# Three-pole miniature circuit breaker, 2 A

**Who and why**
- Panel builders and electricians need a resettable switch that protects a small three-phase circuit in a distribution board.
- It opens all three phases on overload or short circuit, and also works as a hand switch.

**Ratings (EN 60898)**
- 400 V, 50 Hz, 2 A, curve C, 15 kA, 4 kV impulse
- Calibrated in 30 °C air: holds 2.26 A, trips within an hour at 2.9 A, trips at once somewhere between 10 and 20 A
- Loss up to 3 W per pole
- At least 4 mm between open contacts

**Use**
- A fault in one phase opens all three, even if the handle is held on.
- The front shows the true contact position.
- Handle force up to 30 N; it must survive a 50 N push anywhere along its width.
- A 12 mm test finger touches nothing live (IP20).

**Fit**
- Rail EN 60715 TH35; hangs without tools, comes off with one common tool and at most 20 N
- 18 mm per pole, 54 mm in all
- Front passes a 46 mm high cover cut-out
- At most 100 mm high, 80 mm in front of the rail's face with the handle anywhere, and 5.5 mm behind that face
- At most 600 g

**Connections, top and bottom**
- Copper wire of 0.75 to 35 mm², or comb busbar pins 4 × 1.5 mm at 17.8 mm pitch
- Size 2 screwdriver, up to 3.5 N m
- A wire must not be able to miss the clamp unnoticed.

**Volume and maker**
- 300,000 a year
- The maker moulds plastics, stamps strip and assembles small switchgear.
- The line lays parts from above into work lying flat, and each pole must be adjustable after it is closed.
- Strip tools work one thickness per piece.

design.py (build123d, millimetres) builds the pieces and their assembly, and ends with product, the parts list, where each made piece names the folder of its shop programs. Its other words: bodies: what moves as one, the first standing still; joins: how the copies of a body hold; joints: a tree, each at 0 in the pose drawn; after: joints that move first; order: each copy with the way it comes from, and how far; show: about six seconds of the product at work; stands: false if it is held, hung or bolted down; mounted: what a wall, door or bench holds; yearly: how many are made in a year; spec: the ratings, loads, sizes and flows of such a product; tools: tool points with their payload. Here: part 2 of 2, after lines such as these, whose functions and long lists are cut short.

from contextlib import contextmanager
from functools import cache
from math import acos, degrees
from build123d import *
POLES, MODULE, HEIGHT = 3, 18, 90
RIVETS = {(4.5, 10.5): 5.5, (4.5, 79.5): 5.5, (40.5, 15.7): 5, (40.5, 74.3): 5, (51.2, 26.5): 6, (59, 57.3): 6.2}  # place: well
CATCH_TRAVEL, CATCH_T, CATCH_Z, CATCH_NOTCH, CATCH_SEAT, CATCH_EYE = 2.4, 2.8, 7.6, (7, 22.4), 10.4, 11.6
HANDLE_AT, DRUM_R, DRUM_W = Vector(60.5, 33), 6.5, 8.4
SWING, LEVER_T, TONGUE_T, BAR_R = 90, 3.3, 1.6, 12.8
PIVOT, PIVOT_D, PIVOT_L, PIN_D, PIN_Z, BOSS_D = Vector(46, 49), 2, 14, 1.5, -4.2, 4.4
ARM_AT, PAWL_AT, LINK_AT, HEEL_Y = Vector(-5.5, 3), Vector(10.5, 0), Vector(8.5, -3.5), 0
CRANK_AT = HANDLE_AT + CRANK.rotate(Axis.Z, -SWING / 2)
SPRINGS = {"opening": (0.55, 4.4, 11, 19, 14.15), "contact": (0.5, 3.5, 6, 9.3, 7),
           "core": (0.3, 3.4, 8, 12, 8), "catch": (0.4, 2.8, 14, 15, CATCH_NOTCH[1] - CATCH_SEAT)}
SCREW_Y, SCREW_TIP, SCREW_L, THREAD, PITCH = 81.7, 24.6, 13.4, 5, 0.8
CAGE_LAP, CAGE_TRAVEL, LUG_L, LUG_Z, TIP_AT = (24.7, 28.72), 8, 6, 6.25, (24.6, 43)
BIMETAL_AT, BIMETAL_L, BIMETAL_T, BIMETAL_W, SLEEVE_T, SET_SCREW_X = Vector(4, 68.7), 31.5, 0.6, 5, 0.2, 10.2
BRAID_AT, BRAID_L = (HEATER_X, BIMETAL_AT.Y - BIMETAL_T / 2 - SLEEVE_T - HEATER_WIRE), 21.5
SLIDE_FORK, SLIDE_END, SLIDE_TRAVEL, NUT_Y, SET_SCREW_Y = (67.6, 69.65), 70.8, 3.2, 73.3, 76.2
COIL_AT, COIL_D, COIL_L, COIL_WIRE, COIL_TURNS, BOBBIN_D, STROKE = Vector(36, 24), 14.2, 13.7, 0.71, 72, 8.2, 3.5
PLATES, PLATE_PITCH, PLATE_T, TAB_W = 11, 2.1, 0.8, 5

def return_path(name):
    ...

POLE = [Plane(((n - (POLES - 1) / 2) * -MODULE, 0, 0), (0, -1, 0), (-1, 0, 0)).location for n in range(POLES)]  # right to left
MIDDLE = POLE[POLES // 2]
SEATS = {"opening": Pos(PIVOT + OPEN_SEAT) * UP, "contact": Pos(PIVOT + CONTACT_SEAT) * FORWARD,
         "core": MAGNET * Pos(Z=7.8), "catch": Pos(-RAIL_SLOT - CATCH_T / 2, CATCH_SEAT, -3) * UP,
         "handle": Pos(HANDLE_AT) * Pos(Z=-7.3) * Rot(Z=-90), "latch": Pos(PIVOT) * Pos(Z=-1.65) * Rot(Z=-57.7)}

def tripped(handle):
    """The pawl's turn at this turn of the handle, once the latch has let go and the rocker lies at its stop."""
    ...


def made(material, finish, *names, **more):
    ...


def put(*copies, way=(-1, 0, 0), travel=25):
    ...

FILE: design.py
def pole_entries(n):
    """What pole n (from 1) adds to each list of the product."""
    def at(point, z=0):
        return list((POLE[n - 1] * Pos(Vector(point)) * Pos(Z=z)).position)

    def c(*names):
        return [f"{name}-{n}" for name in names]

    def two(name):
        return [f"{name}-{2 * n - 1}", f"{name}-{2 * n}"]

    def joint(name, kind, on, point, axis, span=None, **more):
        return {"name": name, "type": kind, "on": on, "moves": name, "at": at(point), "axis": axis, **({"range": span} if span else {}), **more}

    def spring(name, first, second):
        ends = [(0, 0, 0), (0, 0, SPRINGS[name][4])] if name in SPRINGS else [return_path(name)[0] @ 0, return_path(name)[2] @ 1]
        start, end = (at((SEATS[name] * Pos(p)).position) for p in ends)
        return {"copy": f"{name.title()} spring-{n}", "from": [first, start], "to": [second, end]}

    across, up, down, front = (-1, 0, 0), (0, 0, 1), (0, 0, -1), (0, -1, 0)
    base, cover = f"Base-{n - 1}" if n > 1 else "End base-1", f"Cover-{n}" if n < POLES else "End cover-1"
    rocker, link, pawl, latch, arm, plunger, bimetal, slide = (
        f"{b} {n}" for b in ("rocker", "link", "pawl", "latch", "arm", "plunger", "bimetal", "slide"))
    couplers = [f"Trip coupler-{k}" for k in (n - 1, n) if 0 < k < POLES]
    wound_shut = {"aside": {two(name)[0]: [0, -CAGE_TRAVEL, 0] for name in ("Cage", "Shutter")}}  # uncovers the calibration hole
    catch = ["Catch spring-1", "Rail catch-1"] if POLE[n - 1] is MIDDLE else []  # one catch, so one screwdriver frees the breaker
    plates = [f"Splitter plate-{(n - 1) * PLATES + k + 1}" for k in range(PLATES)]
    terminals = [(2 * n - 1, SCREW_Y, f"Upper terminal-{n}"), (2 * n, HEIGHT - SCREW_Y, f"Lower terminal-{n}")]
    e = {
        "bodies": [(rocker, c("Rocker", "Flag", "Pawl pin", "Arm pin")), (link, c("Link")), (pawl, c("Pawl")), (arm, c("Contact arm")),
                   (plunger, c("Plunger", "Striker")), (slide, c("Trip slide")), (latch, c("Latch")),
                   (bimetal, c("Bimetal", "Heater", "Heater sleeve"))],
        "joins": [[*c(a, b), how] for a, b, how in [
            ("Pawl pin", "Rocker", "press"), ("Arm pin", "Rocker", "press"), ("Flag", "Rocker", "press"),
            ("Striker", "Plunger", "press"), ("Fixed core", "Yoke", "press"), ("Heater", "Bimetal", "weld"),
            ("Calibration plug", "Calibration screw", "press"),
            ("Calibration screw", "Calibration nut", "glue"),  # locking lacquer, once it is set
            # The next six are resistance brazed
            ("Bimetal", "Arc runner", "solder"), ("Bimetal", "Upper terminal", "solder"),
            ("Contact tip", "Contact carrier", "solder"), ("Contact carrier", "Yoke", "solder"),
            ("Coil", "Yoke", "solder"), ("Coil", "Lower terminal", "solder")]]
        + [[f"Handle-{n}", "Tie bar-1", "press"], *[[liner, half, "press"] for liner, half in zip(two("Liner"), (base, cover))]]
        + [[f"Upper terminal-{n}", half, "press"] for half in (base, cover)]
        + [[plate, side, "stake"] for plate in plates for side in two("Stack side")],
        "joints": [
            joint(rocker, "hinge", "frame", PIVOT, across),
            joint(link, "hinge", "handle", CRANK_AT, across),
            # The pawl can also fall back a few degrees, within the play of the link
            joint(pawl, "hinge", rocker, PIVOT + PAWL_AT, across, [tripped(SWING), 0],
                  after={"handle": SWING, "plunger 1": STROKE, **{f"pawl {k}": tripped(SWING) * (k < n) for k in NUMBERS if k != n}}),
            joint(latch, "hinge", "frame", PIVOT, across, [-9, 24]),
            joint(arm, "hinge", rocker, PIVOT + ARM_AT, across, [-20, 0]),
            joint(plunger, "slide", "frame", COIL_AT, up, [0, STROKE]),
            # Heat curls the bimetal along its whole free length
            joint(bimetal, "hinge", "frame", BIMETAL_AT + (10, 0), across, [0, 7.5], flexes=f"Bimetal-{n}", holds_by="load"),
            joint(slide, "slide", "frame", (34, 60, -6.5), up, [0, SLIDE_TRAVEL])],
        "loops": [{"between": [link, pawl], "at": at(PIVOT + LINK_AT, 2.5), "axis": across}],
        "followers": [{"joint": slide, "between": c("Trip slide", "Bimetal"), "pushed": True},
                      {"joint": latch, "between": c("Latch", "Rocker", "Pawl", "Striker", "Trip slide") + couplers, "toward": 1},
                      {"joint": arm, "between": c("Contact arm", "Contact tip", "Latch"), "toward": 1}],
        "stops": [{"joint": "handle", "at": a, "between": [f"Handle-{n}", base]} for a in (0, SWING)],
        "springs": [spring("opening", rocker, "frame"), spring("contact", arm, rocker), spring("core", plunger, "frame"),
                    spring("handle", "frame", "handle"), spring("latch", rocker, latch)],
        "couples": [],
        "harnesses": [{"name": f"Braid {n}", "after": f"@mechanism {n}",
                       "ends": {"heater": {"on": f"Heater-{n}", "by": "weld", "at": at(BRAID_AT), "out": [0, -0.8, -0.6]},
                                "arm": {"on": f"Contact arm-{n}", "by": "weld", "at": at((34, 56.4)), "out": [0, 0.6, 0.8]}},
                       "runs": [["heater", BRAID_L, "arm"]],
                       "wires": [[f"L{n}", "heater.1", "arm.1", "0.5 mm2 PTFE flex orange", 2]]}],
        "order": [
            {"group": f"stack {n}", "steps": [put(two("Stack side")[0]), put(*plates), put(two("Stack side")[1])]},
            {"group": f"solenoid {n}", "steps": [put(*c("Bobbin")), {"put": c("Coil"), "in_place": "wound"},
                                                 *[put(p, way=up) for p in c("Plunger", "Striker", "Core spring", "Fixed core")]]},
            {"group": f"magnet {n}", "steps": [*[put(p, way=up) for p in c("Yoke", "Contact carrier", "Contact tip")],
                                               put(f"@solenoid {n}", way=front), put(*c("Lower terminal"), way=down),
                                               put(two("Cage")[1], way=down), put(two("Terminal screw")[1], way=front)]},
            {"group": f"thermal {n}", "steps": [*[put(p, way=up) for p in c("Arc runner", "Bimetal")],
                                                *[put(p, way=front) for p in c("Heater sleeve", "Heater")],
                                                put(*c("Upper terminal"), way=up), put(two("Cage")[0], way=up), put(two("Terminal screw")[0], way=front)]},
            {"group": f"mechanism {n}", "steps": [put(p) for p in c("Rocker", "Pawl pin", "Arm pin", "Flag", "Contact arm", "Contact spring",
                                                                    "Latch spring", "Latch", "Pawl")] + [put(*c("Opening spring"), way=up)]},
            {"group": f"lid {n}", "steps": [put(cover), put(two("Liner")[1], way=(1, 0, 0))]},
            {"group": f"pole {n}", "steps": [
                put(base), put(two("Liner")[0], *two("Pivot pin"), *c("Trip slide", "Calibration nut", "Pane"), *couplers[:n > 1]),
                *[put(f"@{group} {n}") for group in ("magnet", "thermal", "stack", "mechanism")],
                *[put(p) for p in c("Handle spring", "Handle", "Link") + catch], put(*two("Shutter")), put(*two("Grip")), put(f"@lid {n}"),
                *[put(p, way=up) | wound_shut for p in c("Calibration screw", "Calibration plug")]]},
            put(f"@pole {n}")]}
    if n < POLES:  # the coupler's turn counts from the rocker's, on the same axis; it may lag by its lost motion
        coupler = f"coupler {n}"
        e["bodies"] += [(coupler, c("Trip coupler"))]
        e["joints"] += [joint(coupler, "hinge", rocker, PIVOT + (0, 0, MODULE - 6), across, [-24, 0])]
        e["followers"] += [{"joint": coupler, "between": [*c("Trip coupler"), f"Rocker-{n + 1}"], "pushed": True}]
    if catch:
        e["bodies"] += [("catch", ["Rail catch-1"])]
        e["joints"] += [joint("catch", "slide", "frame", (-3, 15), down, [0, CATCH_TRAVEL])]
        e["springs"] += [spring("catch", "frame", "catch") | {"copy": "Catch spring-1"}]
    for k, y, plate in terminals:
        screw, cage = f"screw {k}", f"cage {k}"
        e["bodies"] += [(screw, [f"Terminal screw-{k}"]), (cage, [f"Cage-{k}", f"Shutter-{k}"])]
        e["joints"] += [joint(screw, "hinge", "frame", (SCREW_TIP, y), (0, 1, 0), [0, 360 * CAGE_TRAVEL / PITCH]),
                        joint(cage, "slide", "frame", (SCREW_TIP, y), front, [0, CAGE_TRAVEL])]
        e["couples"] += [{"follows": cage, "drive": screw, "ratio": PITCH / 360, "between": [f"Cage-{k}", f"Terminal screw-{k}"]}]
        e["stops"] += [{"joint": cage, "at": CAGE_TRAVEL, "between": [f"Cage-{k}", plate]}]
    return e


NUMBERS = range(1, POLES + 1)
ENTRIES = [pole_entries(n) for n in NUMBERS]


def pose(handle, fallen, plunger, seconds):
    pawls = {f"pawl {n}": tripped(handle) * (n <= fallen) for n in NUMBERS}
    return {"move": {"handle": handle, "plunger 1": plunger, **pawls}, "seconds": seconds}


def of_poles(key):
    return [entry for entries in ENTRIES for entry in entries[key]]


product = {
    "name": "Three-pole miniature circuit breaker",
    "yearly": 300000,
    "pieces": {
        **made("PA6-GF30 V0", "#dcdde0 plastic", "End base", "Base", "Cover", "End cover"),
        **made("PA6-GF30 V0", "#4d4852 plastic", "Handle"),
        **made("PA6-GF30 V0", "#7c7a82 plastic", "Tie bar"),
        **made("PA6 V0", "#7c7a82 plastic", "Rail catch", "Grip", "Shutter"),
        **made("PA6 V0", "#eeeadc plastic", "Liner", "Calibration plug"),
        **made("PC V0", "clear", "Pane"),
        **made("PBT-GF30 V0", "#c8281e plastic", "Rocker"),
        **made("PBT-GF30 V0", "#a4c862 plastic", "Flag"),
        **made("PBT-GF30 V0", "#e6dcc0 plastic", "Latch", "Pawl", "Trip coupler", "Trip slide", "Bobbin", "Striker"),
        **made("brass C260", "nickel", "Rivet", set=True),
        **made("stainless spring steel 301", "stainless steel", "Link", *[f"{name.title()} spring" for name in SEATS]),
        **made("bolt steel 23MnB4", "brass", "Terminal screw",
               threads=[{"male": True, "d": THREAD, "pitch": PITCH, "from": [0, 0, 0], "to": [0, 0, SCREW_L - PITCH]}]),
        **made("steel DC01", "zinc steel", "Cage",
               threads=[{"male": False, "d": THREAD, "pitch": PITCH, "from": [CAGE_LAP[0], 0, 0], "to": [CAGE_LAP[1], 0, 0]}]),
        **made("steel DC01", "copper", "Yoke", "Arc runner"),
        **made("steel DC01", "copper", "Splitter plate", set=True),
        **made("cold-heading steel C10C", "nickel", "Plunger", "Fixed core"),
        **made("copper ETP", "silver", "Upper terminal", "Lower terminal", "Contact carrier", "Contact arm"),
        **made("silver contact AgSnO2", "silver", "Contact tip"),  # resists welding, as silver-graphite does
        **made("bimetal strip steel", "stainless steel", "Bimetal", flexible=True),  # the high-deflection grade TB20110
        "Heater sleeve": {"bought": "mica sleeving 3.5 x 0.2", "material": "mica", "finish": "white"},
        **made("nichrome", "stainless steel", "Heater"),
        **made("copper winding", "copper", "Coil"),
        **made("vulcanised fibre", "#a8483c plastic", "Stack side"),
        "Pivot pin": {"bought": f"ISO2338 {PIVOT_D}x{PIVOT_L}"},
        **{name: {"bought": f"half-knurled pin 1.5 x {length}", "material": "stainless steel 420", "finish": "stainless steel"}
           for name, length in (("Pawl pin", 8), ("Arm pin", 5))},
        "Calibration screw": {"bought": "ISO4026 M3x6"}, "Calibration nut": {"bought": "ISO4032 M3"}},
    "bodies": {"frame": ["End base-1"], "handle": ["Tie bar-1", *[f"Handle-{n}" for n in NUMBERS]], **dict(of_poles("bodies"))},
    "joins": of_poles("joins") + [[f"Rivet-{k + 1}", end, "stake"] for k in range(len(RIVETS)) for end in ("End base-1", "End cover-1")],
    "joints": [{"name": "handle", "type": "hinge", "on": "frame", "moves": "handle", "at": (MIDDLE * Pos(HANDLE_AT)).position,
                "axis": [-1, 0, 0], "range": [0, SWING], "after": {f"pawl {n}": 0 for n in NUMBERS}},
               *of_poles("joints")],
    **{key: of_poles(key) for key in ("loops", "stops", "springs", "couples", "followers", "harnesses")},
    "order": of_poles("order") + [put(*[f"Rivet-{k + 1}" for k in range(len(RIVETS))], travel=60), put("Tie bar-1", way=(0, -1, -1))],
    "show": [pose(SWING, 0, 0, 1.2), pose(0, 0, 0, 1), pose(SWING, 0, 0, 1.2),
             pose(SWING, 0, STROKE, 0.6), *[pose(SWING, n, STROKE, 0.25) for n in NUMBERS],
             *[pose(handle, POLES, 0, 0.3) for handle in (50, 25, 0)]],
    "stands": False, "mounted": ["End base-1", "Cover-1", "Base-1", "Cover-2", "Base-2", "End cover-1"],
    "spec": {"size": [POLES * MODULE, 76, HEIGHT], "grams": 477, "volts": 400, "amps": 2, "hz": 50, "ka": 15, "bil_kv": 4,
             "watts": 4, "watts_lost": 4, "ip": 20, "hot": {f"{name}-{n}": 125 for name in ("Heater", "Heater sleeve") for n in NUMBERS},
             "mates": [["Base-1", "DIN foot"], ["Base-1", "comb terminal", [0, -19, 0], [0, 0, -1]],
                       ["Base-1", "comb terminal", [0, -19, HEIGHT], [0, 0, 1]]],
             "swap": {"pull": [0, -1, 0], "grip": "Base-1", "release": "catch", "live": False, "tools": True},
             "work": [{"drive": "handle", "by": "hand", "out": "rocker 1", "travel": 20}],
             "loads": [{"joint": "handle", "newtons": 50}, {"joint": "screw 1", "newton_metres": 3.5}]},
}
